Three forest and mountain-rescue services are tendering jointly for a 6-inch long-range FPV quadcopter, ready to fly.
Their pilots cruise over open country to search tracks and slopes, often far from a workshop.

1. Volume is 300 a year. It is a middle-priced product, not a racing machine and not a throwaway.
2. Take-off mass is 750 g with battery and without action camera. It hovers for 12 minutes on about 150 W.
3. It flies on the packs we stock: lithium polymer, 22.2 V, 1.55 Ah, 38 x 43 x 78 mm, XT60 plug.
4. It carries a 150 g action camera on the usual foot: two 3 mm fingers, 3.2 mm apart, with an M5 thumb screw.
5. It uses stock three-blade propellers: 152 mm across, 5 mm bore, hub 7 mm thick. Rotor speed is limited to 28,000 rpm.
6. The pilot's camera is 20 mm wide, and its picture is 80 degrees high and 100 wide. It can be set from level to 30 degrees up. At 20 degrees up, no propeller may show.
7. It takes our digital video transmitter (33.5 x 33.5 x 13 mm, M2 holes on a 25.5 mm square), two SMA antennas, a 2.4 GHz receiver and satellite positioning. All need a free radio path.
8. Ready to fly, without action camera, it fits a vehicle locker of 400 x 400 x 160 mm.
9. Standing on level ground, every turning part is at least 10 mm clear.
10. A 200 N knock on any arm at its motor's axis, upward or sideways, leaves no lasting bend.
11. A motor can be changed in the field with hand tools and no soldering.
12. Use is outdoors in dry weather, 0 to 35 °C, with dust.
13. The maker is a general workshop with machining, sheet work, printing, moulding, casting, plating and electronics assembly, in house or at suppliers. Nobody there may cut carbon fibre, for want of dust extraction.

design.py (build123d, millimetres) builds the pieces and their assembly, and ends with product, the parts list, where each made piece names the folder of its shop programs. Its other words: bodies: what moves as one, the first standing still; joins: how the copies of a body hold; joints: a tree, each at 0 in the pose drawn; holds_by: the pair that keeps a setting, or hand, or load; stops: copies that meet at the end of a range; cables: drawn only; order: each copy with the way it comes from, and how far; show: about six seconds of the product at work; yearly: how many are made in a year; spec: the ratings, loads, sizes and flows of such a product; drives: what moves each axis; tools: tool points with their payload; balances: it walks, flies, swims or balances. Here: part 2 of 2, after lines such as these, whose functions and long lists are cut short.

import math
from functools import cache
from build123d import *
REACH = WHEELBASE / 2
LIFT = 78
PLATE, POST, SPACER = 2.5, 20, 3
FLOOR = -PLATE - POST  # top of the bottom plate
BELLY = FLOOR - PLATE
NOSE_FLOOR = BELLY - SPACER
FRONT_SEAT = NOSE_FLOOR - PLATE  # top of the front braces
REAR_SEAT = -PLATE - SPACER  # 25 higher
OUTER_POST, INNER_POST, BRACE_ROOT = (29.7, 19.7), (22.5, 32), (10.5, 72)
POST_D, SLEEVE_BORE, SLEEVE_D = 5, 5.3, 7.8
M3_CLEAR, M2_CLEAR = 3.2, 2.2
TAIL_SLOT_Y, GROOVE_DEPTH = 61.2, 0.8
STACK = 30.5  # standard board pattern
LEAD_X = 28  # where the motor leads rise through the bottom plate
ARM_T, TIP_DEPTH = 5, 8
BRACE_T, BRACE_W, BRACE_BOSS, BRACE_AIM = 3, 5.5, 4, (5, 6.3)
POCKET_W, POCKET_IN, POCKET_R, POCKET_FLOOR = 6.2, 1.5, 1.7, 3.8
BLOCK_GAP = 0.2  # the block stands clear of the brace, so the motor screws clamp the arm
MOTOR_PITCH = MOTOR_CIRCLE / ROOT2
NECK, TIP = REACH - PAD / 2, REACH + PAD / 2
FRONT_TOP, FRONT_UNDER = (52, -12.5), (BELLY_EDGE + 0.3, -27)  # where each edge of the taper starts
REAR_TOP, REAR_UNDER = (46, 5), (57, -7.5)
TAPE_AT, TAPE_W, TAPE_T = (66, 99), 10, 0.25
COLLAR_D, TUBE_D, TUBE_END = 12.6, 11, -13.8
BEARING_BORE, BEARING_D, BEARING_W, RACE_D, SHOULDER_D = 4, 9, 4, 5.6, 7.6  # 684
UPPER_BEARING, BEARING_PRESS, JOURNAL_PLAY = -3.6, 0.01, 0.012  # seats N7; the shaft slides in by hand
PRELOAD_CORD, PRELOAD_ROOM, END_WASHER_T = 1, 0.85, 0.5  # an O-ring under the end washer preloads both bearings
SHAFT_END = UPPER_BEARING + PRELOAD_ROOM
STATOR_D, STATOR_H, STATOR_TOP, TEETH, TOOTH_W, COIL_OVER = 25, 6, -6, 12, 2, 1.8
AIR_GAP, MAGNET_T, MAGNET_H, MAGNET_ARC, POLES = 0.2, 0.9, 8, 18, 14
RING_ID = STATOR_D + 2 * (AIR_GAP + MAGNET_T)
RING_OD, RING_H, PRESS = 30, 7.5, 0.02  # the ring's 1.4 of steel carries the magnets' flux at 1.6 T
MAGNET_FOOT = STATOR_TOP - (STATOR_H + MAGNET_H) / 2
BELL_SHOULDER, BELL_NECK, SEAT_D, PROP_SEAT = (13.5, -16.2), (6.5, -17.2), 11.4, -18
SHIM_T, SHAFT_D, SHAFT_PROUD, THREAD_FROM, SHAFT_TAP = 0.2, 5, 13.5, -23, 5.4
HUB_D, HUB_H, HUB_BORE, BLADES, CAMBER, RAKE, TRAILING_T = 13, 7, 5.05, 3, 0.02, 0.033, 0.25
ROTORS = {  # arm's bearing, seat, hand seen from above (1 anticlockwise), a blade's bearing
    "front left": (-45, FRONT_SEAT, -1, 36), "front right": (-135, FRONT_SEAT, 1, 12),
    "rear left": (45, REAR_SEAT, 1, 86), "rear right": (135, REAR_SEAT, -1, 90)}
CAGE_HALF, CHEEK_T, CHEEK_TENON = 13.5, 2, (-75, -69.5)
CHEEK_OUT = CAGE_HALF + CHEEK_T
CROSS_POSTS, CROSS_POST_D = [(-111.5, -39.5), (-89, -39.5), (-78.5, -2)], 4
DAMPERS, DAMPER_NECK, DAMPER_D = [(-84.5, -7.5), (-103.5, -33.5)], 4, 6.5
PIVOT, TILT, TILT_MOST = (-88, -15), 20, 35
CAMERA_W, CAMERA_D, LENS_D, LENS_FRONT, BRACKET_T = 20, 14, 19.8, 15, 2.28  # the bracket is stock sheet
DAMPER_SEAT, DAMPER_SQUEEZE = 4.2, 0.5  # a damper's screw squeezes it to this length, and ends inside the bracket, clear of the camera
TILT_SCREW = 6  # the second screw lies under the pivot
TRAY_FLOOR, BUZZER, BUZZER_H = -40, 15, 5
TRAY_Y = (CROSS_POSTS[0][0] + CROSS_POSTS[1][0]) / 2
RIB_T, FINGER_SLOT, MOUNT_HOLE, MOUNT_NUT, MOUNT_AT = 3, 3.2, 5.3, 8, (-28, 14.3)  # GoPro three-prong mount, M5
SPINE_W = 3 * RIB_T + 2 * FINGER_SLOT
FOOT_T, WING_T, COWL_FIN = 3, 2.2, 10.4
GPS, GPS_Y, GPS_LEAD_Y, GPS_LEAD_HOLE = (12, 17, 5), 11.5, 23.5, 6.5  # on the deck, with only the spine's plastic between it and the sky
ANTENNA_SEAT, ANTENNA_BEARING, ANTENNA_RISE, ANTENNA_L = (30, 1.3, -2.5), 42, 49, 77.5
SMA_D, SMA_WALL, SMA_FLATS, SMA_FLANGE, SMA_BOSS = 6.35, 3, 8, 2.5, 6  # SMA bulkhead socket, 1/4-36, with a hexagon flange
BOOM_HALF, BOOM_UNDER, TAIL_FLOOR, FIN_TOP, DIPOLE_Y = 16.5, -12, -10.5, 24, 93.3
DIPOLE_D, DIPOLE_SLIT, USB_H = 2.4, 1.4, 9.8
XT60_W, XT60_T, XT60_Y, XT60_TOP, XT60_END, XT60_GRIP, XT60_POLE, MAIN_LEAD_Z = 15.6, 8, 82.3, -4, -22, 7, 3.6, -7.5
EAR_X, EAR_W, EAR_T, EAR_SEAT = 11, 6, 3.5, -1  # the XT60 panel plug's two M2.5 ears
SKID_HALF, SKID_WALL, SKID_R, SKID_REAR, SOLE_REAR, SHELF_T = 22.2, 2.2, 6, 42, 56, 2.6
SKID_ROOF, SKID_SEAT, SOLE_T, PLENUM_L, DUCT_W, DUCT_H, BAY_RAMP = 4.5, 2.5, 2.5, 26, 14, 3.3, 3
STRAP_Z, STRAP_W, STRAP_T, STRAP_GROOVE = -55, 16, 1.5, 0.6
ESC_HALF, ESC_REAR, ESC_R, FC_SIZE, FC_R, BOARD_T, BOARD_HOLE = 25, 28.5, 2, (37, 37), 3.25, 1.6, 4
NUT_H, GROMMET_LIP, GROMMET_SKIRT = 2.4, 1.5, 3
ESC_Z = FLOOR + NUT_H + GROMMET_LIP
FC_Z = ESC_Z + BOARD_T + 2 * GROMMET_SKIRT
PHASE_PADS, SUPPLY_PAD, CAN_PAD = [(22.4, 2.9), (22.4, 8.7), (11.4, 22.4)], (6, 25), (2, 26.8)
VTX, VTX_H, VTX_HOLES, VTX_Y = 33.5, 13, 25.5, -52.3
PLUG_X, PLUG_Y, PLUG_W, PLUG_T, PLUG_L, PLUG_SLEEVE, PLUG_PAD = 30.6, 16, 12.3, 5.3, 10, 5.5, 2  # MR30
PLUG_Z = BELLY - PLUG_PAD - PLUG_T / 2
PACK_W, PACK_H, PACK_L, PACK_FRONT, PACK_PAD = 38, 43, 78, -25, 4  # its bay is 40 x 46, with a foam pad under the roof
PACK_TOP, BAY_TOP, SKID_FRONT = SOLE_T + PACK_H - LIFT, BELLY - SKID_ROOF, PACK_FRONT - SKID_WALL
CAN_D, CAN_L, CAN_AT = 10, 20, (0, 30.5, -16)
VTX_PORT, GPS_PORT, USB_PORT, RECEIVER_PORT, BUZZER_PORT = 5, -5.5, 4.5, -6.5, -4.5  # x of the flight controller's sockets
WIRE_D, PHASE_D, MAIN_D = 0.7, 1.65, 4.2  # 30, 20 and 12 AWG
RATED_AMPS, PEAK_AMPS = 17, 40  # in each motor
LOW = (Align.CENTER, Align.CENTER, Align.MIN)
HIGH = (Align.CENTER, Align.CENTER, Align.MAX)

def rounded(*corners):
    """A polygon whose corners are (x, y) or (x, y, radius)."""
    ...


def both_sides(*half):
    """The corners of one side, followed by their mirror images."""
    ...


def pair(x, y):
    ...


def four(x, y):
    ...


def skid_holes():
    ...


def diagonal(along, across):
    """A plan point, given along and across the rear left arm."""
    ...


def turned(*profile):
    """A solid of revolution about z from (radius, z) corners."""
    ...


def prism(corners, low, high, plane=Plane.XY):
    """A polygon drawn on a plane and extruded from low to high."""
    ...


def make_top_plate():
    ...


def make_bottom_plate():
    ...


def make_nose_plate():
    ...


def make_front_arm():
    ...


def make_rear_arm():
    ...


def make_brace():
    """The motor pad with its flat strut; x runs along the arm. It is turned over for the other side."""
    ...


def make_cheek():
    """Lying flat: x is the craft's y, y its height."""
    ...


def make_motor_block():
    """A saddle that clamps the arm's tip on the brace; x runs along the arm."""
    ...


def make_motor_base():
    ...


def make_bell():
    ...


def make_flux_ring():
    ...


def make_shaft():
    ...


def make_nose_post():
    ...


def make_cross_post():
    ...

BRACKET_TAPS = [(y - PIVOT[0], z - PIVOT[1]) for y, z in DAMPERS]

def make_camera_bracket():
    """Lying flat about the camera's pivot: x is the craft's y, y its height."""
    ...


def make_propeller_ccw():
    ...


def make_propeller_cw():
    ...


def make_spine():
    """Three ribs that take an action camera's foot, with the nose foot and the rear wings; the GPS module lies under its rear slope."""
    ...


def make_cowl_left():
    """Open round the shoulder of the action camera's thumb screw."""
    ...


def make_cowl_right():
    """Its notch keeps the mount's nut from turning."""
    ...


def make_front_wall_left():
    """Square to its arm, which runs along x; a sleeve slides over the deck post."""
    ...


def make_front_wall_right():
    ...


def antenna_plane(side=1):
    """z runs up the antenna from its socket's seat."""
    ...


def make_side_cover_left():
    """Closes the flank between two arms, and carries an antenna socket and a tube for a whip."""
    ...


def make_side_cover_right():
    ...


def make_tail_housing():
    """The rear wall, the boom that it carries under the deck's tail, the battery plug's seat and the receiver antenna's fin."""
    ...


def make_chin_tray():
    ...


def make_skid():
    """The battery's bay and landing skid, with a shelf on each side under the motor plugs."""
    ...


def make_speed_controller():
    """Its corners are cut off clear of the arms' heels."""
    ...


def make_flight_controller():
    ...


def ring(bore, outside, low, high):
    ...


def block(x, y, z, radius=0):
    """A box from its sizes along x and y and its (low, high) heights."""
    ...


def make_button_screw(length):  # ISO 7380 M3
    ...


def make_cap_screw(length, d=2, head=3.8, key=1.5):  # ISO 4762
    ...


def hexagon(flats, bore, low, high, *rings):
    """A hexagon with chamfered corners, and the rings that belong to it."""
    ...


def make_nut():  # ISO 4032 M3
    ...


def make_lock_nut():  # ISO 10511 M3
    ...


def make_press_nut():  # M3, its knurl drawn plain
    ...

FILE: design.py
def make_propeller_nut():  # M5 with flange and nylon insert
    return hexagon(8, SHAFT_D, 0.8, 4.4, turned((2.5, 0), (5.2, 0), (5.2, 0.6), (3.9, 1.3), (2.5, 1.3)), turned((2.5, 4.4), (3.8, 4.4), (3.8, 5.3), (3.2, 5.8), (2.5, 5.8)))


@cache
def make_stator_core():
    with BuildPart() as core:
        with BuildSketch(Plane.XY.offset(STATOR_TOP)):
            Circle(STATOR_D / 2)
            Circle(STATOR_D / 2 - 0.9, mode=Mode.SUBTRACT)
            with PolarLocations(STATOR_D / 2, TEETH, 180 / TEETH):
                Rectangle(3, 1.4, mode=Mode.SUBTRACT)
            with PolarLocations(9.2, TEETH):
                Rectangle(5.6, TOOTH_W)
            Circle(TUBE_D / 2 + 1.4)
            Circle(TUBE_D / 2, mode=Mode.SUBTRACT)
        extrude(amount=-STATOR_H)
    return core.part


def make_windings():
    """Twelve coils and the ring of their connections."""
    with BuildPart() as coil:
        for radius, width in ((7, 3.3), (11.2, 5)):
            with BuildSketch(Plane.YZ.offset(radius)):
                with Locations((0, STATOR_TOP - STATOR_H / 2)):
                    RectangleRounded(width, STATOR_H + 2 * COIL_OVER, width * 0.42)
        loft()
    links, core = ring(13.2, 15, STATOR_TOP + 0.3, STATOR_TOP + 1.2), make_stator_core()
    with BuildPart() as windings:
        with PolarLocations(0, TEETH):
            add(coil.part)
        add(links)
        add(core, mode=Mode.SUBTRACT)
    return windings.part


def make_magnet():
    with BuildPart() as magnet:
        with BuildSketch(Plane.XZ):
            with Locations((RING_ID / 2, MAGNET_FOOT)):
                Rectangle(MAGNET_T, MAGNET_H, align=(Align.MAX, Align.MIN))
        revolve(axis=Axis.Z, revolution_arc=MAGNET_ARC)
    return magnet.part


def make_preload_ring():  # O-ring 4 x 1
    with BuildPart() as part:
        Torus((BEARING_BORE + PRELOAD_CORD) / 2, PRELOAD_CORD / 2)
    return part.part


def make_damper():
    neck = CAGE_HALF - CAMERA_W / 2 - BRACKET_T
    edge, top, free = DAMPER_D / 2, DAMPER_SEAT + 1.9, DAMPER_SEAT + DAMPER_SQUEEZE
    return turned((1.05, 0), (edge, 0), (edge, neck), (DAMPER_NECK / 2, neck), (DAMPER_NECK / 2, neck + CHEEK_T), (edge, neck + CHEEK_T), (edge, top, 1), (2, top), (2, free), (1.05, free))


def make_grommet():
    top = GROMMET_LIP + BOARD_T
    return turned((1.5, 0), (3, 0), (3, GROMMET_LIP), (BOARD_HOLE / 2, GROMMET_LIP), (BOARD_HOLE / 2, top), (3, top), (3, top + GROMMET_SKIRT), (1.5, top + GROMMET_SKIRT))


def make_camera():
    """About its pivot; it looks along z."""
    body = block(CAMERA_W, CAMERA_W, (-CAMERA_D / 2, CAMERA_D / 2 - 1), 2.5)
    lens = turned((0, 6), (8.5, 6), (8.5, 8), (LENS_D / 2, 8.6), (LENS_D / 2, LENS_FRONT, 0.8), (7.6, LENS_FRONT), (6.8, LENS_FRONT - 1.8), (0, LENS_FRONT - 1.8))
    with BuildPart() as camera:
        add([body, lens])
        with Locations(*[Location((s * CAMERA_W / 2, y, 0), (0, s * 90, 0)) for s in (1, -1) for y in (0, -TILT_SCREW)]):
            Cylinder(1, 5, align=HIGH, mode=Mode.SUBTRACT)
    return camera.part


def make_lens():
    return turned((0, LENS_FRONT - 1.8), (6.7, LENS_FRONT - 1.8), (6.7, LENS_FRONT - 1.4), (3.2, LENS_FRONT - 0.3, 14), (0, LENS_FRONT - 0.3))


def make_video_transmitter():
    case = block(VTX, VTX, (0, VTX_H), 1.5)
    with BuildPart() as unit:
        add(case)
        with Locations(*[(x, -6.5, 9.5) for x in (VTX / 2, -VTX / 2)]):  # vents and sockets in its flanks
            with GridLocations(0, 1.8, 1, 6):
                Box(2, 0.9, 4, mode=Mode.SUBTRACT)
        with Locations(*[(x, y, 4.2) for x in (VTX / 2, -VTX / 2) for y in (-10, -2)]):
            Box(1.6, 3.6, 2.4, mode=Mode.SUBTRACT)
        with GridLocations(VTX_HOLES, VTX_HOLES, 2, 2):
            Cylinder(1, 5, align=LOW, mode=Mode.SUBTRACT)
    return unit.part


def make_antenna_socket():
    barrel = turned((0, -9), (1.5, -9), (1.5, -SMA_WALL - SMA_FLANGE), (SMA_D / 2, -SMA_WALL - SMA_FLANGE), (SMA_D / 2, 7), (0, 7))
    return hexagon(SMA_FLATS, SMA_D, -SMA_WALL - SMA_FLANGE, -SMA_WALL, barrel)


def make_antenna_coupling():
    return hexagon(8, SMA_D, 4.4, 10, ring(SMA_D, 7.7, 2.2, 4.4), turned((0, 7), (3.5, 7), (3.5, 12), (0, 12)))


def make_antenna_stem():
    end = ANTENNA_L - 16
    return turned((0, 12), (2.9, 12), (2.9, 17), (3.1, 17.5), (3.1, 18.5), (2.4, 20), (2.4, 23), (2.6, 23.5), (2.6, 24.5), (1.8, 26), (1.8, end), (0, end))


def make_antenna_cap():
    neck, skirt = ANTENNA_L - 16, ANTENNA_L - 12
    return turned((0, neck), (2.5, neck), (2.7, skirt - 1), (4, skirt), (8, skirt, 1.2), (8, ANTENNA_L, 1.8), (0, ANTENNA_L))


def make_dipole():
    return turned((0, -20), (0.6, -20), (0.6, -6), (DIPOLE_D / 2, -5), (DIPOLE_D / 2, 6), (0.6, 7), (0.6, FIN_TOP + 5), (0, FIN_TOP + 5))


def make_usb_socket():  # USB-C, looking up
    carrier = block(6.4, 9.6, (0, 3))
    with BuildPart() as socket:
        add(carrier)
        with BuildSketch(Plane.XY.offset(3)):
            SlotOverall(8.9, 3.2, rotation=90)
            SlotOverall(8.3, 2.6, rotation=90, mode=Mode.SUBTRACT)
            Rectangle(0.7, 6.6)
        extrude(amount=USB_H - 3)
    return socket.part


def make_motor_plug(length, shrink=0):  # MR30, along z
    with BuildPart() as plug:
        with BuildSketch():
            SlotOverall(PLUG_W - shrink, PLUG_T - shrink)
        extrude(amount=length / 2, both=True)
    return plug.part


def xt60_nose(more=0):
    """The keyed part of an XT60 pair that goes into the shroud: plus at the square end (+x), minus at the chamfered end, as on stock packs."""
    x, y = (XT60_W + more) / 2 - 0.7, (XT60_T + more) / 2 - 0.7
    return prism([(x, -y), (x, y), (2 - x, y), (-x, y - 2), (-x, 2 - y), (2 - x, -y)], XT60_END, XT60_END + 7.5)


def make_supply_plug():
    body, nose = block(XT60_W, XT60_T, (XT60_END, XT60_TOP), 0.5), xt60_nose()
    with BuildPart() as plug:
        add(body)
        with BuildSketch(Plane.XY.offset(XT60_TOP)):
            SlotCenterToCenter(2 * EAR_X, EAR_W)
            with Locations(*pair(EAR_X, 0)):
                Circle(1.25, mode=Mode.SUBTRACT)  # M2.5
        extrude(amount=-EAR_T)
        add(nose, mode=Mode.SUBTRACT)
    return plug.part


def make_battery_plug():
    parts = [block(XT60_W, XT60_T, (XT60_END - XT60_GRIP, XT60_END), 0.5), xt60_nose(PRESS)]
    with BuildPart() as plug:
        add(parts)
    return plug.part


def make_battery():
    with BuildPart() as pack:
        Box(PACK_W, PACK_L, PACK_H, align=(Align.CENTER, Align.MIN, Align.MAX))
        fillet(pack.edges(), 3)
    return pack.part


def make_pack_pad():
    """Uncompressed, with a ramp at the bay's mouth."""
    return prism([(PACK_FRONT + 1, 0), (PACK_FRONT + 1, -PACK_PAD), (SKID_REAR - 11, -PACK_PAD), (SKID_REAR - BAY_RAMP, -1), (SKID_REAR - BAY_RAMP, 0)], -7.5, 7.5, Plane.YZ)


def make_strap():
    """Round the skid's nose and the battery's tail, so it draws the battery against the bay's front wall."""
    side = SKID_HALF - STRAP_GROOVE
    inside = rounded(*both_sides((side, SKID_FRONT + STRAP_GROOVE, SKID_R - STRAP_GROOVE), (side, SKID_REAR), (PACK_W / 2 - 0.7, PACK_FRONT + PACK_L, 3)))
    with BuildPart() as strap:
        with BuildSketch():
            add(inside)
            offset(amount=STRAP_T)
            add(inside, mode=Mode.SUBTRACT)
        extrude(amount=STRAP_W / 2, both=True)
    return strap.part


def make_buzzer():
    case = block(BUZZER, BUZZER, (0, BUZZER_H), 1)
    with BuildPart() as buzzer:
        add(case)
        with Locations((0, 0, BUZZER_H)):
            Cylinder(1, 1.5, align=HIGH, mode=Mode.SUBTRACT)
    return buzzer.part


def arm_edges(seat, r):
    """Heights of an arm's lower and upper edge at r."""
    def along(start, end):
        return start[1] + (end - start[1]) * (r - start[0]) / (NECK - start[0])

    under, top = (FRONT_UNDER, FRONT_TOP) if seat == FRONT_SEAT else (REAR_UNDER, REAR_TOP)
    return along(under, seat), along(top, seat + TIP_DEPTH)


def make_tape(seat, at):
    """A turn of cloth tape round an arm and the three leads under it; in the arm's own plane."""
    def wrap(t, more):
        (a, b), (c, d) = arm_edges(seat, at - TAPE_W / 2), arm_edges(seat, at + TAPE_W / 2)
        drop = PHASE_D + 0.1 + t
        return prism([(at - TAPE_W / 2, a - drop), (at + TAPE_W / 2, c - drop), (at + TAPE_W / 2, d + t), (at - TAPE_W / 2, b + t)], -ARM_T / 2 - more, ARM_T / 2 + more)

    outside, inside = wrap(TAPE_T, TAPE_T), wrap(0, 0)
    with BuildPart() as tape:
        add(outside)
        add(inside, mode=Mode.SUBTRACT)
    return tape.part


# ---- Places
DECK = Pos(0, 0, LIFT)
FLIP = Rot(180, 0, 0)
ON_EDGE = Rot(90, 0, 0)
ARMS = [DECK * Rot(0, 0, bearing) for bearing, *_ in ROTORS.values()]
SEATS = [ray * Pos(REACH, 0, seat) for ray, (_, seat, *_) in zip(ARMS, ROTORS.values())]
MOTORS = [seat * Pos(0, 0, -BRACE_T) for seat in SEATS]
SPINS = [motor * Rot(0, 0, blade - bearing) for motor, (bearing, _, _, blade) in zip(MOTORS, ROTORS.values())]
HANDS = [hand for _, _, hand, _ in ROTORS.values()]
MOTOR_HOLES = four(MOTOR_PITCH / 2, MOTOR_PITCH / 2)
BEARINGS = [UPPER_BEARING - BEARING_W, TUBE_END]
DECK_POSTS = four(*OUTER_POST) + four(*INNER_POST)
STACK_HOLES = four(STACK / 2, STACK / 2)
NOSE_ROOTS, TAIL_ROOTS = pair(BRACE_ROOT[0], -BRACE_ROOT[1]), pair(*BRACE_ROOT)
FRONT_INNER, REAR_INNER = pair(INNER_POST[0], -INNER_POST[1]), pair(*INNER_POST)
PLUGS = [(PLUG_X, -PLUG_Y), (-PLUG_X, -PLUG_Y), (PLUG_X, PLUG_Y), (-PLUG_X, PLUG_Y)]
SOCKETS = [(x, y - math.copysign(PLUG_L / 4, y)) for x, y in PLUGS]
ANTENNAS = [DECK * antenna_plane(side).location for side in (1, -1)]
CAMERA = DECK * Pos(0, *PIVOT) * Rot(90 - TILT, 0, 0)
CAMERA_SCREWS = [PIVOT, (PIVOT[0] - TILT_SCREW * math.sin(math.radians(TILT)), PIVOT[1] - TILT_SCREW * math.cos(math.radians(TILT)))]
RECEIVER_AT, RECEIVER = (-9.9, 60.3), (9, 11, 4)
WASHER_T, WAVE_T = 1, 0.5


def down(points, z):
    """Upright places at height z, as for screws that go in from above."""
    return [DECK * Pos(x, y, z) for x, y in points]


def up(points, z):
    return [place * FLIP for place in down(points, z)]


def sideways(points, x):
    """Places on both flanks at (y, z), with z pointing outward."""
    return [DECK * Pos(side * x, y, z) * Rot(0, side * 90, 0) for side in (1, -1) for y, z in points]


if __name__ == "__main__":
    front_arm, rear_arm, brace, motor_block, cheek, bracket = make_front_arm(), make_rear_arm(), make_brace(), make_motor_block(), make_cheek(), make_camera_bracket()
    base, core, windings, bell, flux_ring, shaft, magnet = make_motor_base(), make_stator_core(), make_windings(), make_bell(), make_flux_ring(), make_shaft(), make_magnet()
    outer_ring, inner_ring = ring(RACE_D + 0.1, BEARING_D, 0, BEARING_W), ring(BEARING_BORE, RACE_D, 0, BEARING_W)
    shim, end_washer, deck_washer = ring(BEARING_BORE + 0.1, RACE_D, 0, SHIM_T), ring(M2_CLEAR, 6, 0, END_WASHER_T), ring(M3_CLEAR, 8, 0, WASHER_T)
    preload_ring, wave_washer, ear_screw = make_preload_ring(), ring(2.2, 5, 0, WAVE_T), make_cap_screw(6, 2.5, 4.5, 2)
    post, spacer, press_nut = ring(3, POST_D, 0, POST), ring(M3_CLEAR, 6, 0, SPACER), make_press_nut()
    m3 = {length: make_button_screw(length) for length in (6, 10, 14, 20)}
    m2 = {length: make_cap_screw(length) for length in (4, 6)}
    nut, lock_nut, propeller_nut, socket_nut = make_nut(), make_lock_nut(), make_propeller_nut(), hexagon(8, SMA_D, 0, 1.6)
    nose_post, cross_post, damper, grommet = make_nose_post(), make_cross_post(), make_damper(), make_grommet()
    propeller_ccw, propeller_cw = make_propeller_ccw(), make_propeller_cw()
    socket, coupling, stem, cap = make_antenna_socket(), make_antenna_coupling(), make_antenna_stem(), make_antenna_cap()
    plug, sleeve, plug_pad = make_motor_plug(PLUG_L / 2), make_motor_plug(PLUG_SLEEVE, 0.4), block(7, PLUG_L / 2, (-PLUG_PAD, 0))
    tapes = [make_tape(seat, at) for seat in (FRONT_SEAT, REAR_SEAT) for at in TAPE_AT]
    hub = Pos(0, 0, PROP_SEAT - HUB_H / 2)
    assembly = Compound(children=[
        DECK * Pos(0, 0, BELLY) * make_bottom_plate(),  # Bottom plate-1
        DECK * Pos(0, 0, -PLATE) * make_top_plate(),  # Top plate-1
        DECK * Pos(0, 0, FRONT_SEAT) * make_nose_plate(),  # Nose plate-1
        *[ray * ON_EDGE * front_arm for ray in ARMS[:2]],  # Front arm
        *[ray * ON_EDGE * rear_arm for ray in ARMS[2:]],  # Rear arm
        *[seat * Pos(0, 0, -BRACE_T / 2) * Rot(90 - 90 * hand, 0, 0) * brace for seat, hand in zip(SEATS, HANDS)],  # Brace
        *[seat * Pos(0, 0, BLOCK_GAP) * motor_block for seat in SEATS],  # Motor block
        *[seat * Pos(x, y, BLOCK_GAP + POCKET_FLOOR) * m3[10] for seat in SEATS for x, y in MOTOR_HOLES],  # Motor screw with thread lock
        *[motor * base for motor in MOTORS],  # Motor base
        *[motor * core for motor in MOTORS],  # Stator core
        *[motor * windings for motor in MOTORS],  # Stator winding
        *[motor * Pos(0, 0, z) * outer_ring for motor in MOTORS for z in BEARINGS],  # Bearing outer ring
        *[spin * Pos(0, 0, z) * inner_ring for spin in SPINS for z in BEARINGS],  # Bearing inner ring
        *[spin * bell for spin in SPINS],  # Motor bell
        *[spin * flux_ring for spin in SPINS],  # Flux ring
        *[spin * Rot(0, 0, k * 360 / POLES - MAGNET_ARC / 2) * magnet for spin in SPINS for k in range(POLES)],  # Magnet
        *[spin * shaft for spin in SPINS],  # Motor shaft
        *[spin * Pos(0, 0, TUBE_END - SHIM_T) * shim for spin in SPINS],  # Shim
        *[spin * Pos(0, 0, SHAFT_END - PRELOAD_ROOM / 2) * preload_ring for spin in SPINS],  # Preload ring
        *[spin * Pos(0, 0, SHAFT_END) * end_washer for spin in SPINS],  # Shaft washer
        *[spin * Pos(0, 0, SHAFT_END + END_WASHER_T) * m2[4] for spin in SPINS],  # Shaft screw with thread lock
        *[spin * hub * propeller_cw for spin, hand in zip(SPINS, HANDS) if hand < 0],  # Propeller CW
        *[spin * hub * propeller_ccw for spin, hand in zip(SPINS, HANDS) if hand > 0],  # Propeller CCW
        *[spin * Pos(0, 0, PROP_SEAT - HUB_H) * FLIP * propeller_nut for spin in SPINS],  # Propeller lock nut
        *[place * post for place in down(DECK_POSTS, FLOOR)],  # Deck post
        *[place * nose_post for place in down(NOSE_ROOTS, NOSE_FLOOR)],  # Nose post
        *[place * spacer for place in down(FRONT_INNER, NOSE_FLOOR) + down(TAIL_ROOTS, REAR_SEAT)],  # Spacer
        *[place * m3[10] for place in down(four(*OUTER_POST), 0) + down(REAR_INNER, WING_T) + down(FRONT_INNER + NOSE_ROOTS, FOOT_T)],  # Deck screw with nylon patch
        *[place * m3[10] for place in up(four(*OUTER_POST) + REAR_INNER, BELLY) + up(NOSE_ROOTS, FRONT_SEAT - BRACE_T)],  # Belly screw with nylon patch
        *[place * m3[14] for place in up(FRONT_INNER, FRONT_SEAT)],  # Nose screw with nylon patch
        *[place * m3[14] for place in down(TAIL_ROOTS, WASHER_T)],  # Tail screw
        *[place * deck_washer for place in down(TAIL_ROOTS, 0)],  # Tail washer
        *[place * lock_nut for place in up(TAIL_ROOTS, REAR_SEAT - BRACE_T)],  # Tail lock nut
        DECK * make_spine(),  # Spine-1
        sideways([MOUNT_AT], SPINE_W / 2)[1] * hexagon(MOUNT_NUT, 5, 0, 2.5),  # Spine nut-1
        DECK * make_cowl_left(),  # Left cowl-1
        DECK * make_cowl_right(),  # Right cowl-1
        ARMS[0] * make_front_wall_left(),  # Left front wall-1
        ARMS[1] * make_front_wall_right(),  # Right front wall-1
        DECK * make_side_cover_left(),  # Left side cover-1
        DECK * make_side_cover_right(),  # Right side cover-1
        DECK * make_tail_housing(),  # Tail housing-1
        DECK * make_skid(),  # Skid-1
        *[place * press_nut for place in down(skid_holes(), FLOOR)],  # Press nut
        *[place * m3[6] for place in up(skid_holes(), BELLY - SKID_SEAT)],  # Skid screw with nylon patch
        *[DECK * Plane.YZ.offset(side * (CAGE_HALF + CHEEK_T / 2)).location * cheek for side in (1, -1)],  # Cheek
        *[place * cross_post for place in sideways(CROSS_POSTS, -CAGE_HALF)[:3]],  # Cross post
        *[place * m2[6] for place in sideways(CROSS_POSTS, CHEEK_OUT)],  # Cage screw with nylon patch
        DECK * make_chin_tray(),  # Chin tray-1
        *[DECK * Pos(0, *PIVOT) * Plane.YZ.offset(side * (CAMERA_W + BRACKET_T) / 2).location * bracket for side in (1, -1)],  # Camera bracket
        *[place * damper for place in sideways(DAMPERS, CAMERA_W / 2 + BRACKET_T)],  # Damper
        *[place * m2[6] for place in sideways(DAMPERS, CAMERA_W / 2 + BRACKET_T + DAMPER_SEAT)],  # Damper screw with thread lock
        CAMERA * make_camera(),  # Camera-1
        CAMERA * make_lens(),  # Camera lens-1
        *[place * wave_washer for place in sideways(CAMERA_SCREWS, CAMERA_W / 2 + BRACKET_T)],  # Camera wave washer
        *[place * m2[6] for place in sideways(CAMERA_SCREWS, CAMERA_W / 2 + BRACKET_T + WAVE_T)],  # Camera screw
        DECK * Pos(0, GPS_Y) * block(*GPS[:2], (0, GPS[2]), 1),  # GPS module-1
        DECK * Pos(0, VTX_Y, NOSE_FLOOR) * make_video_transmitter(),  # Video transmitter-1
        *[place * m2[6] for place in up([(x, VTX_Y + y) for x, y in four(VTX_HOLES / 2, VTX_HOLES / 2)], FRONT_SEAT)],  # Transmitter screw with thread lock
        *[place * m3[20] for place in up(STACK_HOLES, BELLY)],  # Stack screw

        *[place * nut for place in down(STACK_HOLES, FLOOR) + down(STACK_HOLES, FC_Z + BOARD_T + GROMMET_LIP)],  # Stack nut with thread lock
        *[place * grommet for place in down(STACK_HOLES, ESC_Z - GROMMET_LIP) + up(STACK_HOLES, FC_Z + BOARD_T + GROMMET_LIP)],  # Grommet
        DECK * Pos(0, 0, ESC_Z) * make_speed_controller(),  # Speed controller-1
        DECK * Pos(0, 0, FC_Z) * make_flight_controller(),  # Flight controller-1
        DECK * Pos(CAN_AT) * Rot(-90, 0, 0) * turned((0, 0), (CAN_D / 2, 0, 0.5), (CAN_D / 2, CAN_L, 0.5), (0, CAN_L)),  # Capacitor-1
        DECK * Pos(0, TRAY_Y, TRAY_FLOOR) * make_buzzer(),  # Buzzer-1
        DECK * Pos(*RECEIVER_AT, TAIL_FLOOR) * block(*RECEIVER[:2], (0, RECEIVER[2]), 0.8),  # Receiver-1
        DECK * Pos(0, DIPOLE_Y) * make_dipole(),  # Receiver antenna-1
        DECK * Pos(BRACE_ROOT[0], TAIL_SLOT_Y, -USB_H) * make_usb_socket(),  # USB socket-1
        *[place * socket for place in ANTENNAS],  # Antenna socket
        *[place * socket_nut for place in ANTENNAS],  # Socket nut
        *[place * coupling for place in ANTENNAS],  # Antenna coupling
        *[place * stem for place in ANTENNAS],  # Antenna stem
        *[place * cap for place in ANTENNAS],  # Antenna cap
        *[place * ON_EDGE * plug for place in down([(x, y + math.copysign(PLUG_L / 4, y)) for x, y in PLUGS], PLUG_Z)],  # Motor plug
        *[place * ON_EDGE * plug for place in down(SOCKETS, PLUG_Z)],  # Motor socket
        *[place * plug_pad for place in down(SOCKETS, BELLY)],  # Mounting tape
        *[place * ON_EDGE * Pos(0, 0, way * (PLUG_L + PLUG_SLEEVE) / 2) * sleeve for place in down(PLUGS, PLUG_Z) for way in (1, -1)],  # Plug sleeve
        *[ray * ON_EDGE * tapes[0] for ray in ARMS[:2]],  # Front inner tape
        *[ray * ON_EDGE * tapes[1] for ray in ARMS[:2]],  # Front outer tape
        *[ray * ON_EDGE * tapes[2] for ray in ARMS[2:]],  # Rear inner tape
        *[ray * ON_EDGE * tapes[3] for ray in ARMS[2:]],  # Rear outer tape
        DECK * Pos(0, XT60_Y) * make_supply_plug(),  # Supply plug-1
        *[place * ear_screw for place in down(pair(EAR_X, XT60_Y), EAR_SEAT)],  # Ear screw with nylon patch
        DECK * Pos(0, XT60_Y) * make_battery_plug(),  # Battery plug-1
        DECK * Pos(0, 0, BAY_TOP) * make_pack_pad(),  # Battery pad-1
        DECK * Pos(0, PACK_FRONT, PACK_TOP) * make_battery(),  # Battery-1
        DECK * Pos(0, 0, STRAP_Z) * make_strap(),  # Battery strap-1
    ])


# ---- Product
def copies(name, *numbers):
    return [f"{name}-{n}" for n in numbers]


def every(name, count, first=1):
    return copies(name, *range(first, first + count))


def of_motor(name, k, count=1):
    """The copies of a piece that belong to motor k (0 to 3)."""
    return every(name, count, k * count + 1)


def put(names, way, travel=40):
    return {"put": names if isinstance(names, list) else [names], "from": list(way), "travel": travel}


def made(name, material, finish, **more):
    return {name: {"folder": name.lower().replace(" ", "_"), "material": material, "finish": finish, **more}}


def unit(name, bought, material, finish, grams, **more):
    return {name: {"bought": bought, "material": material, "finish": finish, "grams": grams, **more}}


def thread(male, d, pitch, start, end):
    return {"male": male, "d": d, "pitch": pitch, "from": list(start), "to": list(end)}


UP, DOWN, LEFT, RIGHT, AFT, AHEAD = (0, 0, 1), (0, 0, -1), (1, 0, 0), (-1, 0, 0), (0, 1, 0), (0, -1, 0)
FRAME, FRAME_LOOK = "aluminium 7075-T6", "#3a3f41 anodised"
PRINTED, PRINTED_LOOK = "PETG", "#2f3335 plastic"
STEEL, SMA_PITCH = "stainless steel", round(25.4 / 36, 3)
PROPELLERS = ["Propeller CW-1", "Propeller CCW-1", "Propeller CCW-2", "Propeller CW-2"]
ARM_NAMES = every("Front arm", 2) + every("Rear arm", 2)
TAPES = [[f"{end} {band} tape-{n}" for band in ("inner", "outer")] for end in ("Front", "Rear") for n in (1, 2)]
ANTENNA_WAYS = [tuple(antenna_plane(side).z_dir) for side in (1, -1)]
STATOR = "wound stator 2506 for a brushless outrunner motor, 12 teeth, 1960 KV, 25.2 V, 40 A, sensorless (back-EMF)"
ANTENNA = "5.8 GHz circularly polarised antenna with SMA plug, 78 mm"
CAMERA_UNIT, MOTOR_PLUG = "HD FPV camera, 20 mm wide", "MR30 three-pole plug pair, 30 A, with heat-shrink sleeves"

pieces = {}
for name in ("Bottom plate", "Top plate", "Nose plate", "Front arm", "Rear arm", "Brace", "Cheek"):
    pieces |= made(name, FRAME, FRAME_LOOK)
for name in ("Spine", "Left cowl", "Right cowl", "Left front wall", "Right front wall", "Left side cover", "Right side cover", "Tail housing", "Chin tray"):
    pieces |= made(name, PRINTED, PRINTED_LOOK)
for name, standard, finish in (
        ("Motor screw with thread lock", "ISO7380 M3x10", STEEL), ("Deck screw with nylon patch", "ISO7380 M3x10", STEEL), ("Belly screw with nylon patch", "ISO7380 M3x10", STEEL),
        ("Nose screw with nylon patch", "ISO7380 M3x14", STEEL), ("Tail screw", "ISO7380 M3x14", STEEL), ("Skid screw with nylon patch", "ISO7380 M3x6", STEEL),
        ("Stack screw", "ISO7380 M3x20", STEEL), ("Ear screw with nylon patch", "ISO4762 M2.5x6", "blackened steel"), ("Spine nut", "ISO4035 M5", STEEL),
        ("Stack nut with thread lock", "ISO4032 M3", STEEL), ("Tail lock nut", "ISO10511 M3", STEEL),
        ("Shaft screw with thread lock", "ISO4762 M2x4", STEEL), ("Preload ring", "ORING 4x1", "black rubber"), ("Cage screw with nylon patch", "ISO4762 M2x6", STEEL),
        ("Damper screw with thread lock", "ISO4762 M2x6", "blackened steel"), ("Camera screw", "ISO4762 M2x6", STEEL), ("Camera wave washer", "DIN137 M2", STEEL),
        ("Transmitter screw with thread lock", "ISO4762 M2x6", STEEL),
        ("Bearing outer ring", "BEARING 684", "steel"), ("Bearing inner ring", "BEARING 684", "steel")):
    pieces[name] = {"bought": standard, "finish": finish}
for name in ("Front inner tape", "Front outer tape", "Rear inner tape", "Rear outer tape"):
    pieces |= unit(name, "adhesive cloth harness tape, 10 mm", "fabric", "#34383a plastic", 0.1)
pieces |= {
    **made("Skid", PRINTED, "#c3c7c8 plastic"),
    **made("Motor block", "aluminium 6061-T6", "black anodised"),
    **made("Camera bracket", "aluminium 6061-T6", "black anodised", threads=[thread(False, 2, 0.4, (x, y, -BRACKET_T / 2), (x, y, BRACKET_T / 2)) for x, y in BRACKET_TAPS]),
    **made("Nose post", "aluminium 6061-T6", "black anodised"),
    **made("Cross post", "aluminium 6061-T6", "black anodised"),
    **made("Motor base", "aluminium 7075-T6", "black anodised"),
    **made("Motor bell", "aluminium 6061-T6", "#6454b0 anodised"),
    **made("Flux ring", "free-cutting steel 11SMnPb30", "nickel"),
    **made("Motor shaft", "stainless steel 420", STEEL),
    **made("Speed controller", "FR4", "green"),
    **made("Flight controller", "FR4", "green"),
    **unit("Propeller CW", "three-blade FPV propeller 6 x 3.2, bore 5, clockwise", "PC", "#8f8a82 plastic", 4.7),
    **unit("Propeller CCW", "three-blade FPV propeller 6 x 3.2, bore 5, anticlockwise", "PC", "#8f8a82 plastic", 4.7),
    **unit("Stator core", STATOR, "electrical steel M270-35A", "#6c8a4a paint", 10),
    **unit("Stator winding", STATOR, "copper", "tin", 6.5),
    **unit("Magnet", "neodymium arc magnet N52SH, 4.1 x 8 x 0.9", "neodymium", "nickel", 0.22),
    **unit("Shim", "shim ring 4 x 5.6 x 0.2", STEEL, STEEL, 0.02),
    **unit("Shaft washer", "large washer M2, 2.2 x 6 x 0.5", STEEL, STEEL, 0.1),
    **unit("Propeller lock nut", "flanged nylon-insert nut M5, low, aluminium", "aluminium", "black anodised", 0.7, threads=[thread(False, 5, 0.8, (0, 0, 0), (0, 0, 5.8))]),
    **unit("Deck post", "aluminium round spacer M3 x 20, threaded, outside 5", "aluminium", "black anodised", 0.7, threads=[thread(False, 3, 0.5, (0, 0, 0), (0, 0, POST))]),
    **unit("Spacer", "aluminium round spacer M3 x 3, plain, outside 6", "aluminium", "black anodised", 0.16),
    **unit("Press nut", "knurled press nut M3 for light alloy, hardened, flange 5.5 x 1", STEEL, STEEL, 0.25, threads=[thread(False, 3, 0.5, (0, 0, -2.4), (0, 0, 1))]),
    **unit("Tail washer", "aluminium washer 3.2 x 8 x 1", "aluminium", "plain aluminium", 0.1),
    **unit("Damper", "silicone damper grommet M2 for a 4 mm hole", "silicone", "black rubber", 0.15),
    **unit("Grommet", "silicone stack grommet M3 for a 4 mm hole", "silicone", "black rubber", 0.12),
    **unit("Camera", CAMERA_UNIT, "aluminium", "#3a3c3e paint", 14, threads=[thread(False, 2, 0.4, (s * CAMERA_W / 2, y, 0), (s * (CAMERA_W / 2 - 5), y, 0)) for s in (1, -1) for y in (0, -TILT_SCREW)]),
    **unit("Camera lens", CAMERA_UNIT, "glass", "#16302e plastic", 1),
    **unit("Video transmitter", "digital HD video transmitter 5.8 GHz, 7.4 to 26 V, 8 W", "aluminium", "#303234 paint", 18,
           threads=[thread(False, 2, 0.4, (x, y, 0), (x, y, 5)) for x, y in four(VTX_HOLES / 2, VTX_HOLES / 2)]),
    **unit("GPS module", "GPS module M10 with patch antenna and JST SH socket, 12 x 17, 5 V 0.15 W", "ceramic", "#5d676e plastic", 3),
    **unit("Receiver", "2.4 GHz control receiver in its sleeve, 5 V 0.3 W", "FR4", "black plastic", 0.7),
    **unit("Receiver antenna", "2.4 GHz dipole antenna", "copper", "#55585a plastic", 0.8),
    **unit("USB socket", "USB-C extension socket on a lead", STEEL, STEEL, 1.2),
    **unit("Buzzer", "active buzzer module 15 x 15 x 5, 5 V 0.15 W", "PBT", "#5d676e plastic", 1.5),
    **unit("Capacitor", "low-ESR electrolytic capacitor 1000 uF 35 V, 10 x 20", "aluminium", "#2a2a2e plastic", 3),
    **unit("Antenna socket", "SMA bulkhead socket with hexagon flange, on a coaxial lead", "brass", "gold", 2.6, threads=[thread(True, SMA_D, SMA_PITCH, (0, 0, -1), (0, 0, 7))]),
    **unit("Socket nut", "SMA panel nut 1/4-36", "brass", "gold", 0.3, threads=[thread(False, SMA_D, SMA_PITCH, (0, 0, 0), (0, 0, 1.6))]),
    **unit("Antenna coupling", ANTENNA, "brass", "gold", 2.6, threads=[thread(False, SMA_D, SMA_PITCH, (0, 0, 2.2), (0, 0, 7))]),
    **unit("Antenna stem", ANTENNA, "copper", "black plastic", 2.4),
    **unit("Antenna cap", ANTENNA, "PC", "#6b686b plastic", 2.5),
    **unit("Motor plug", MOTOR_PLUG, "PA6", "#e5a91c plastic", 1),
    **unit("Motor socket", MOTOR_PLUG, "PA6", "#e5a91c plastic", 1),
    **unit("Plug sleeve", MOTOR_PLUG, "PVC", "black plastic", 0.2),
    **unit("Mounting tape", "double-sided acrylic foam tape, 7 x 5 x 2", "foam", "black rubber", 0.05),
    **unit("Supply plug", "XT60 panel plug with two M2.5 ears, angled, 60 A", "PA6", "#e5a91c plastic", 5,
           threads=[thread(False, 2.5, 0.45, (x, y, XT60_TOP), (x, y, XT60_TOP - EAR_T)) for x, y in pair(EAR_X, 0)]),
    **unit("Battery plug", "XT60 socket of the battery's lead, 60 A", "PA6", "#e5a91c plastic", 3.5),
    **unit("Battery", "lithium polymer battery 6S, 22.2 V 1.55 Ah, 120 C, with balance lead", "lithium polymer", "#a9adaf plastic", 250),
    **unit("Battery pad", "self-adhesive foam battery pad, 15 x 63 x 4", "foam", "black rubber", 0.5),
    **unit("Battery strap", "hook-and-loop battery strap, 16 x 300", "fabric", "#a9adaf plastic", 4)}


def rotor_copies(k):
    singles = ("Motor bell", "Flux ring", "Motor shaft", "Shim", "Preload ring", "Shaft washer", "Shaft screw with thread lock", "Propeller lock nut")
    return [*[f"{name}-{k + 1}" for name in singles], *of_motor("Magnet", k, POLES), *of_motor("Bearing inner ring", k, 2), PROPELLERS[k]]


def motor_joins(k):
    n = k + 1
    return [[f"Motor shaft-{n}", f"Motor bell-{n}", "press"], [f"Flux ring-{n}", f"Motor bell-{n}", "press"], [f"Stator core-{n}", f"Motor base-{n}", "glue"],
            *[[magnet, f"Flux ring-{n}", "glue"] for magnet in of_motor("Magnet", k, POLES)],
            *[[race, f"Motor base-{n}", "press"] for race in of_motor("Bearing outer ring", k, 2)],
            *[[tape, ARM_NAMES[k], "glue"] for tape in TAPES[k]], *[[f"Mounting tape-{n}", to, "glue"] for to in ("Bottom plate-1", f"Motor socket-{n}")]]


def motor_groups(k):
    """The rotor, which is balanced with putty once its magnets have set; the motor; and the arm with its motor, screwed up on the bench."""
    n, outer, inner = k + 1, of_motor("Bearing outer ring", k, 2), of_motor("Bearing inner ring", k, 2)
    return [
        {"group": f"rotor {n}", "steps": [{"put": [f"Motor bell-{n}"]}, put(f"Motor shaft-{n}", UP), put(f"Flux ring-{n}", UP), put(of_motor("Magnet", k, POLES), UP), put(f"Shim-{n}", UP)]},
        {"group": f"motor {n}", "steps": [
            {"put": [f"Motor base-{n}"]}, put([outer[0], inner[0]], UP), put([outer[1], inner[1]], DOWN), put([f"Stator core-{n}", f"Stator winding-{n}"], DOWN),
            put(f"@rotor {n}", DOWN), put(f"Preload ring-{n}", UP), put(f"Shaft washer-{n}", UP), put(f"Shaft screw with thread lock-{n}", UP)]},
        {"group": f"arm {n}", "steps": [
            {"put": [f"@motor {n}"]}, put(f"Brace-{n}", UP), put(ARM_NAMES[k], UP), put(f"Motor block-{n}", UP), put(of_motor("Motor screw with thread lock", k, 4), UP)]}]


def board_group(name, first):
    return {"group": name.lower(), "steps": [{"put": [f"{name}-1"]}, put(every("Grommet", 4, first), UP if first == 1 else DOWN, 10)]}


def cheek_group(n, out):
    inward = tuple(-v for v in out)
    return {"group": f"cheek {n}", "steps": [
        {"put": [f"Cheek-{n}"]}, put(every("Damper", 2, 2 * n - 1), out, 10), put(f"Camera bracket-{n}", inward), put(every("Damper screw with thread lock", 2, 2 * n - 1), out)]}


# Leads are soldered and plugged before the top plate goes on; the GPS lead is passed up through it and plugged from above; they are no steps here
order = [
    *[group for k in range(4) for group in motor_groups(k)],
    {"group": "skid", "steps": [{"put": ["Skid-1"]}, put("Battery pad-1", AFT, 70)]},
    board_group("Speed controller", 1), board_group("Flight controller", 5), cheek_group(1, LEFT), cheek_group(2, RIGHT),
    {"group": "cage", "steps": [
        {"put": ["@cheek 2"]}, put(every("Cross post", 3), LEFT), put(every("Cage screw with nylon patch", 3, 4), RIGHT), put("Chin tray-1", LEFT), put("Buzzer-1", LEFT),
        put(["Camera-1", "Camera lens-1"], LEFT), put(every("Camera wave washer", 2, 3), RIGHT), put(every("Camera screw", 2, 3), RIGHT),
        put("@cheek 1", LEFT), put(every("Cage screw with nylon patch", 3), LEFT), put(every("Camera wave washer", 2), LEFT), put(every("Camera screw", 2), LEFT)]},
    *[{"group": f"{side} flank", "steps": [{"put": [f"{side.title()} side cover-1"]}, put(f"Antenna socket-{n}", [-v for v in way]), put(f"Socket nut-{n}", way)]}
      for n, side, way in zip((1, 2), ("left", "right"), ANTENNA_WAYS)],
    {"group": "tail", "steps": [
        {"put": ["Tail housing-1"]}, put("Receiver antenna-1", DOWN, 60), put("Supply plug-1", DOWN), put(every("Ear screw with nylon patch", 2), UP), put(["Receiver-1", "USB socket-1"], UP)]},
    {"group": "right cowl", "steps": [{"put": ["Right cowl-1"]}, put("Spine nut-1", RIGHT)]},
    {"put": ["Bottom plate-1"]}, put(every("Press nut", 4), UP),
    put(every("Stack screw", 4), DOWN), put(every("Stack nut with thread lock", 4), UP),
    put("@speed controller", UP), put("@flight controller", UP), put(every("Stack nut with thread lock", 4, 5), UP),
    put(every("Deck post", 8), UP), put(every("Belly screw with nylon patch", 6), DOWN), put(every("Mounting tape", 4), DOWN),
    put("@skid", DOWN), put(every("Skid screw with nylon patch", 4), DOWN, 70),  # from here on the craft stands on its skid
    *[put(f"@arm {n}", UP, 70) for n in (1, 2, 3, 4)],
    put("Nose plate-1", AHEAD, 70), put(every("Spacer", 2), AHEAD), put(every("Nose screw with nylon patch", 2), DOWN),
    put(every("Nose post", 2), UP), put(every("Belly screw with nylon patch", 2, 7), DOWN),
    put("Video transmitter-1", UP), put(every("Transmitter screw with thread lock", 4), DOWN),
    *[put([f"Motor plug-{k + 1}", f"Motor socket-{k + 1}", *of_motor("Plug sleeve", k, 2)], (math.copysign(1, x), 0, 0)) for k, (x, _) in enumerate(PLUGS)],
    {"put": [tape for two in TAPES for tape in two], "in_place": "wound"},
    put(["Left front wall-1", "Right front wall-1"], UP), put("@left flank", UP), put("@right flank", UP),
    put("@cage", UP, 60), put("@tail", UP), put("Capacitor-1", UP), put(every("Spacer", 2, 3), UP),
    put("Top plate-1", UP), put(every("Tail washer", 2), UP), put(every("Tail screw", 2), UP), put(every("Tail lock nut", 2), DOWN),
    put("GPS module-1", UP), put("Spine-1", UP), put("Left cowl-1", UP), put("@right cowl", UP), put(every("Deck screw with nylon patch", 10), UP),
    *[put([f"Antenna {part}-{n}" for part in ("coupling", "stem", "cap")], way) for n, way in zip((1, 2), ANTENNA_WAYS)],
    put(PROPELLERS, DOWN), put(every("Propeller lock nut", 4), DOWN),
    put("Battery-1", AFT, 150), {"put": ["Battery strap-1"], "in_place": "tied"}, put("Battery plug-1", DOWN)]


def lead(d, finish, *points, leaves=None, arrives=None, end="frame"):
    """A cable through points about the deck; each point's direction follows from its neighbours."""
    spots = [Vector(p) + Vector(0, 0, LIFT) for p in points]
    legs = [(b - a).normalized() for a, b in zip(spots, spots[1:])]
    ways = [Vector(leaves) if leaves else legs[0], *[a + b for a, b in zip(legs, legs[1:])], Vector(arrives) if arrives else legs[-1]]
    bodies = ["frame"] * (len(spots) - 1) + [end]
    return {"d": d, "finish": finish, "through": [[body, list(spot), list(way.normalized())] for body, spot, way in zip(bodies, spots, ways)]}


def ribbon(colours, *points, **ends):
    """Thin wires side by side from a JST SH plug; the colours run towards +x."""
    return [lead(WIRE_D, f"{colour} plastic", *[(x + (k - (len(colours) - 1) / 2) * (WIRE_D + 0.1), y, z) for x, y, z in points], **ends) for k, colour in enumerate(colours)]


def phase_leads(k, phase):
    """One phase of motor k: from the winding along the arm to its plug, and from the plug up to the speed controller."""
    _, seat, _, _ = list(ROTORS.values())[k]
    side, way = (math.copysign(1, v) for v in PLUGS[k])
    across, face = (phase - 1) * (PHASE_D + 0.02), seat - BRACE_T
    under = [(r, arm_edges(seat, r)[0] - PHASE_D / 2 - 0.05) for r in (110, *[at + s * TAPE_W / 2 for at in TAPE_AT[::-1] for s in (1, -1)])]
    root = [(48, -28.6)] if seat == FRONT_SEAT else [(55.6, -13), (53.2, -21), (48.5, -27.5)]
    run = [(*diagonal(r, -across), z) for r, z in [(REACH - 7, face - 3.7), (NECK - 2, face - 1.4), *under, *root]]
    outer, inner, (pad_x, pad_y), top = PLUG_Y + PLUG_L / 2 + PLUG_SLEEVE, PLUG_Y - PLUG_L / 2 - PLUG_SLEEVE, PHASE_PADS[phase], ESC_Z + BOARD_T + PHASE_D / 2
    corner = [(26, 9.5, -14.8), (22.5, 14.3, -15.6), (18.7, 18.7, -15.9)] if pad_y > pad_x else []  # the third passes between grommet and arm
    rise = [(PLUG_X - 2 + across, inner, PLUG_Z), (LEAD_X + across, 0.9, BELLY + 0.8), (27.4 + across / 2, 1.8 + 1.6 * phase, -18), *corner, (pad_x + 0.5, pad_y, top)]

    def placed(points):
        return [(side * x, way * y, z) for x, y, z in points]

    return [lead(PHASE_D, "black rubber", *placed([*run, (PLUG_X + across, outer, PLUG_Z)]), arrives=(0, -way, 0)),
            lead(PHASE_D, "black rubber", *placed(rise), leaves=(0, -way, 0), arrives=(-side, 0, -0.1))]


# Rails
#   22.2 V (25.2 full): battery, XT60 (the only hard cut), 12 AWG pair, speed controller with its capacitor, surge clamp and 40 V bridges
#     the bridges chop the pack's voltage, so it gives less than the windings carry: 7.5 A hovering, 31 A with 17 A in each motor, 125 A for seconds with 40 A in each
#     the flight controller reads each motor's speed back and holds it to 28,000 rpm, where its propeller asks 39 A
#     the pack has no fuse or cut-off of its own: the flight controller reads its voltage and current and sounds the buzzer; a 2 A fuse guards the thin lead to it
#   12 V 1 A from the flight controller's converter: video transmitter, which feeds the camera
#   5 V 1 A from its second converter or from USB: receiver, GPS module, buzzer, and 3.3 V for processor, gyro, barometer and log memory
# Drives and sensors
#   each motor: one bridge of the speed controller, three 20 AWG leads through an MR30 plug; position from the idle phase's voltage
#   speed controller: eight-pole lead from the flight controller (battery, two grounds, current, four throttles that report speed back); a radio switch disarms it
#   video transmitter: five wires on a six-pole plug; two coaxial leads to the SMA sockets; one lead to the camera
#   receiver and GPS module: a four-pole serial lead each; buzzer: two leads; USB: extension to the tail
# The small plugs at the boards and the pack's balance lead are left out
ESC_TOP, FC_PLUG_Z, FC_EDGE, VTX_BACK = ESC_Z + BOARD_T, FC_Z + BOARD_T + 1.5, FC_SIZE[1] / 2, VTX_Y + VTX / 2
SERIAL = ["red", "black", "white", "yellow"]
CAMERA_BACK = (CAMERA * Pos(0, 3, -CAMERA_D / 2)).position - Vector(0, 0, LIFT)
cables = [
    *[cable for k in range(4) for phase in range(3) for cable in phase_leads(k, phase)],
    *[cable for s, colour in ((1, "red rubber"), (-1, "black rubber")) for cable in (
        lead(MAIN_D, colour, (s * SUPPLY_PAD[0], SUPPLY_PAD[1], ESC_TOP + MAIN_D / 2), (s * 7.2, 31, -14), (s * 6.6, 41, -11), (s * 3.6, 52, -8), (s * 2.3, 61, MAIN_LEAD_Z),
             (s * 2.4, 69, MAIN_LEAD_Z), (s * XT60_POLE, XT60_Y - XT60_T / 2, MAIN_LEAD_Z)),
        lead(MAIN_D, colour, (s * XT60_POLE, XT60_Y, XT60_END - XT60_GRIP), (s * XT60_POLE, XT60_Y - 14, -43), (s * XT60_POLE, PACK_FRONT + PACK_L, -43), leaves=DOWN, arrives=AHEAD),
        lead(1.2, colour, (s * 2.5, CAN_AT[1], CAN_AT[2]), (s * CAN_PAD[0], CAN_PAD[1], ESC_TOP + 0.6)))],  # the capacitor's legs, sleeved
    *ribbon([*SERIAL[:2], "yellow", "black", *4 * ["white"]], (0, -ESC_HALF, ESC_TOP + 1.5), (0, -29, -16.2), (0, -32, -13.6), (0, -28.5, -11), (0, -FC_EDGE, FC_Z - 1.5), leaves=AHEAD, arrives=AFT),
    *ribbon([*SERIAL, "black"], (VTX_PORT, -FC_EDGE, FC_PLUG_Z), (VTX_PORT + 1, -26.5, -13), (VTX_PORT + 1, VTX_BACK, -20), leaves=AHEAD, arrives=AHEAD),
    *ribbon(2 * ["black"], (BUZZER_PORT, -FC_EDGE, FC_PLUG_Z), (BUZZER_PORT, -45, -9), (-5, -67, -12), (-4.5, -74.5, -19.5), (-4, -80.7, -27.3), (-3, -86, -33), (-3, TRAY_Y + BUZZER / 2, -35.7)),
    *ribbon(SERIAL, (GPS_PORT, FC_EDGE, FC_Z - 1.5), (-3, 29, -9.8), (-0.5, 40, -9), (0, 43, -6.5), (0, 40, -4), (0, GPS_LEAD_Y + 4, -3.8), (0, GPS_LEAD_Y + 0.5, -0.5),
            (0, GPS_Y + GPS[1] / 2, 2.5), leaves=AFT, arrives=AHEAD),  # with a loop of slack for plugging
    *ribbon(SERIAL[::-1], (RECEIVER_PORT, FC_EDGE, FC_PLUG_Z), (-7.2, 32, -5.5), (-7.5, 46, -5.5), (-7.6, RECEIVER_AT[1] - RECEIVER[1] / 2, -8), leaves=AFT),
    lead(1.8, "black plastic", (USB_PORT, FC_EDGE + 0.5, FC_PLUG_Z), (6.5, 32, -5.5), (7.8, 46, -5.5), (8.6, TAIL_SLOT_Y - 4.8, -8.5), leaves=AFT),
    lead(1.1, "grey plastic", (-9, RECEIVER_AT[1] - 2, TAIL_FLOOR + RECEIVER[2]), (-5.2, 62, -4.2), (-0.8, 67.5, -3.6), (0, 73, -3.2), (0, DIPOLE_Y - DIPOLE_D / 2, -3.1)),
    *[lead(1.1, "grey plastic", tuple(antenna_plane(s).from_local_coords((0, 0, -9))), (s * 22.3, -7.5, -12.3), (s * 20.3, -15, -13), (s * 15.5, -22, -14), (s * 13, -30, -17.5),
           (s * 11, VTX_BACK, -19), leaves=tuple(-antenna_plane(s).z_dir)) for s in (1, -1)],
    lead(1.6, "black plastic", (3, -46, NOSE_FLOOR + VTX_H), (3, -55, -9), (2, -65, -8), (0.5, -73, -13), tuple(CAMERA_BACK), arrives=tuple(CAMERA.z_axis.direction), end="camera")]

TORQUE_PER_AMP, TOP_RPM = 60 / (2 * math.pi * 1960), 28000
product = {
    "name": "6-inch long-range FPV quadcopter drone",
    "yearly": 300,
    "pieces": pieces,
    "bodies": {"frame": ["Bottom plate-1"], **{f"{name} rotor": rotor_copies(k) for k, name in enumerate(ROTORS)}, "camera": ["Camera-1", "Camera lens-1", *every("Camera screw", 4), *every("Camera wave washer", 4)]},
    "joins": [
        *[join for k in range(4) for join in motor_joins(k)], *[[press_nut, "Bottom plate-1", "press"] for press_nut in every("Press nut", 4)],
        *[[name, deck, "press"] for name in ARM_NAMES for deck in ("Bottom plate-1", "Top plate-1")],
        ["Battery pad-1", "Skid-1", "glue"], ["GPS module-1", "Top plate-1", "glue"], ["Buzzer-1", "Chin tray-1", "glue"], ["Spine nut-1", "Right cowl-1", "glue"],
        *[[name, "Tail housing-1", "glue"] for name in ("Capacitor-1", "Receiver-1", "Receiver antenna-1", "USB socket-1")],
        *[["Battery strap-1", name, "tie"] for name in ("Battery-1", "Skid-1")],  # drawn tight and shut by hook and loop
        ["Battery plug-1", "Supply plug-1", "press"]],  # its sprung contacts grip, and it pulls off by hand
    "joints": [
        *[{"name": name, "type": "hinge", "on": "frame", "moves": f"{name} rotor", "at": list(motor.position), "axis": list(UP)} for name, motor in zip(ROTORS, MOTORS)],
        {"name": "camera tilt", "type": "hinge", "on": "frame", "moves": "camera", "at": list(CAMERA.position), "axis": list(RIGHT), "range": [-TILT, TILT_MOST - TILT],
         "holds_by": ["Camera wave washer-1", "Camera bracket-1"]}],  # four screws clamp it, and are slackened to set it
    "stops": [{"joint": "camera tilt", "at": end, "between": ["Camera screw-2", "Camera bracket-1"]} for end in (-TILT, TILT_MOST - TILT)],
    # Direct drive: rated with the air of flight over motor and speed controller, peak for seconds
    "drives": [{"joint": name, "by": [f"Stator core-{k + 1}", f"Flux ring-{k + 1}"], "rated": round(RATED_AMPS * TORQUE_PER_AMP, 3), "peak": round(PEAK_AMPS * TORQUE_PER_AMP, 3), "speed": TOP_RPM * 6}
               for k, name in enumerate(ROTORS)],
    "tools": [{"on": "Spine-1", "at": [0, MOUNT_AT[0], LIFT + MOUNT_AT[1]], "payload_kg": 0.15}],  # an action camera, on its own M5 thumb screw
    "balances": True,  # it flies
    "cables": cables,
    "order": order,
    "show": [
        {"move": {"camera tilt": -TILT}, "seconds": 0.7},
        {"move": {name: 360 * hand for name, hand in zip(ROTORS, HANDS)} | {"camera tilt": TILT_MOST - TILT}, "seconds": 1.8},
        {"move": {name: 2520 * hand for name, hand in zip(ROTORS, HANDS)} | {"camera tilt": 0}, "seconds": 3.5, "steady": True}],
    "spec": {"grams": 750, "volts": 22.2, "watts": 150, "run_hours": 0.2, "use": "outdoor", "rpm": TOP_RPM}}
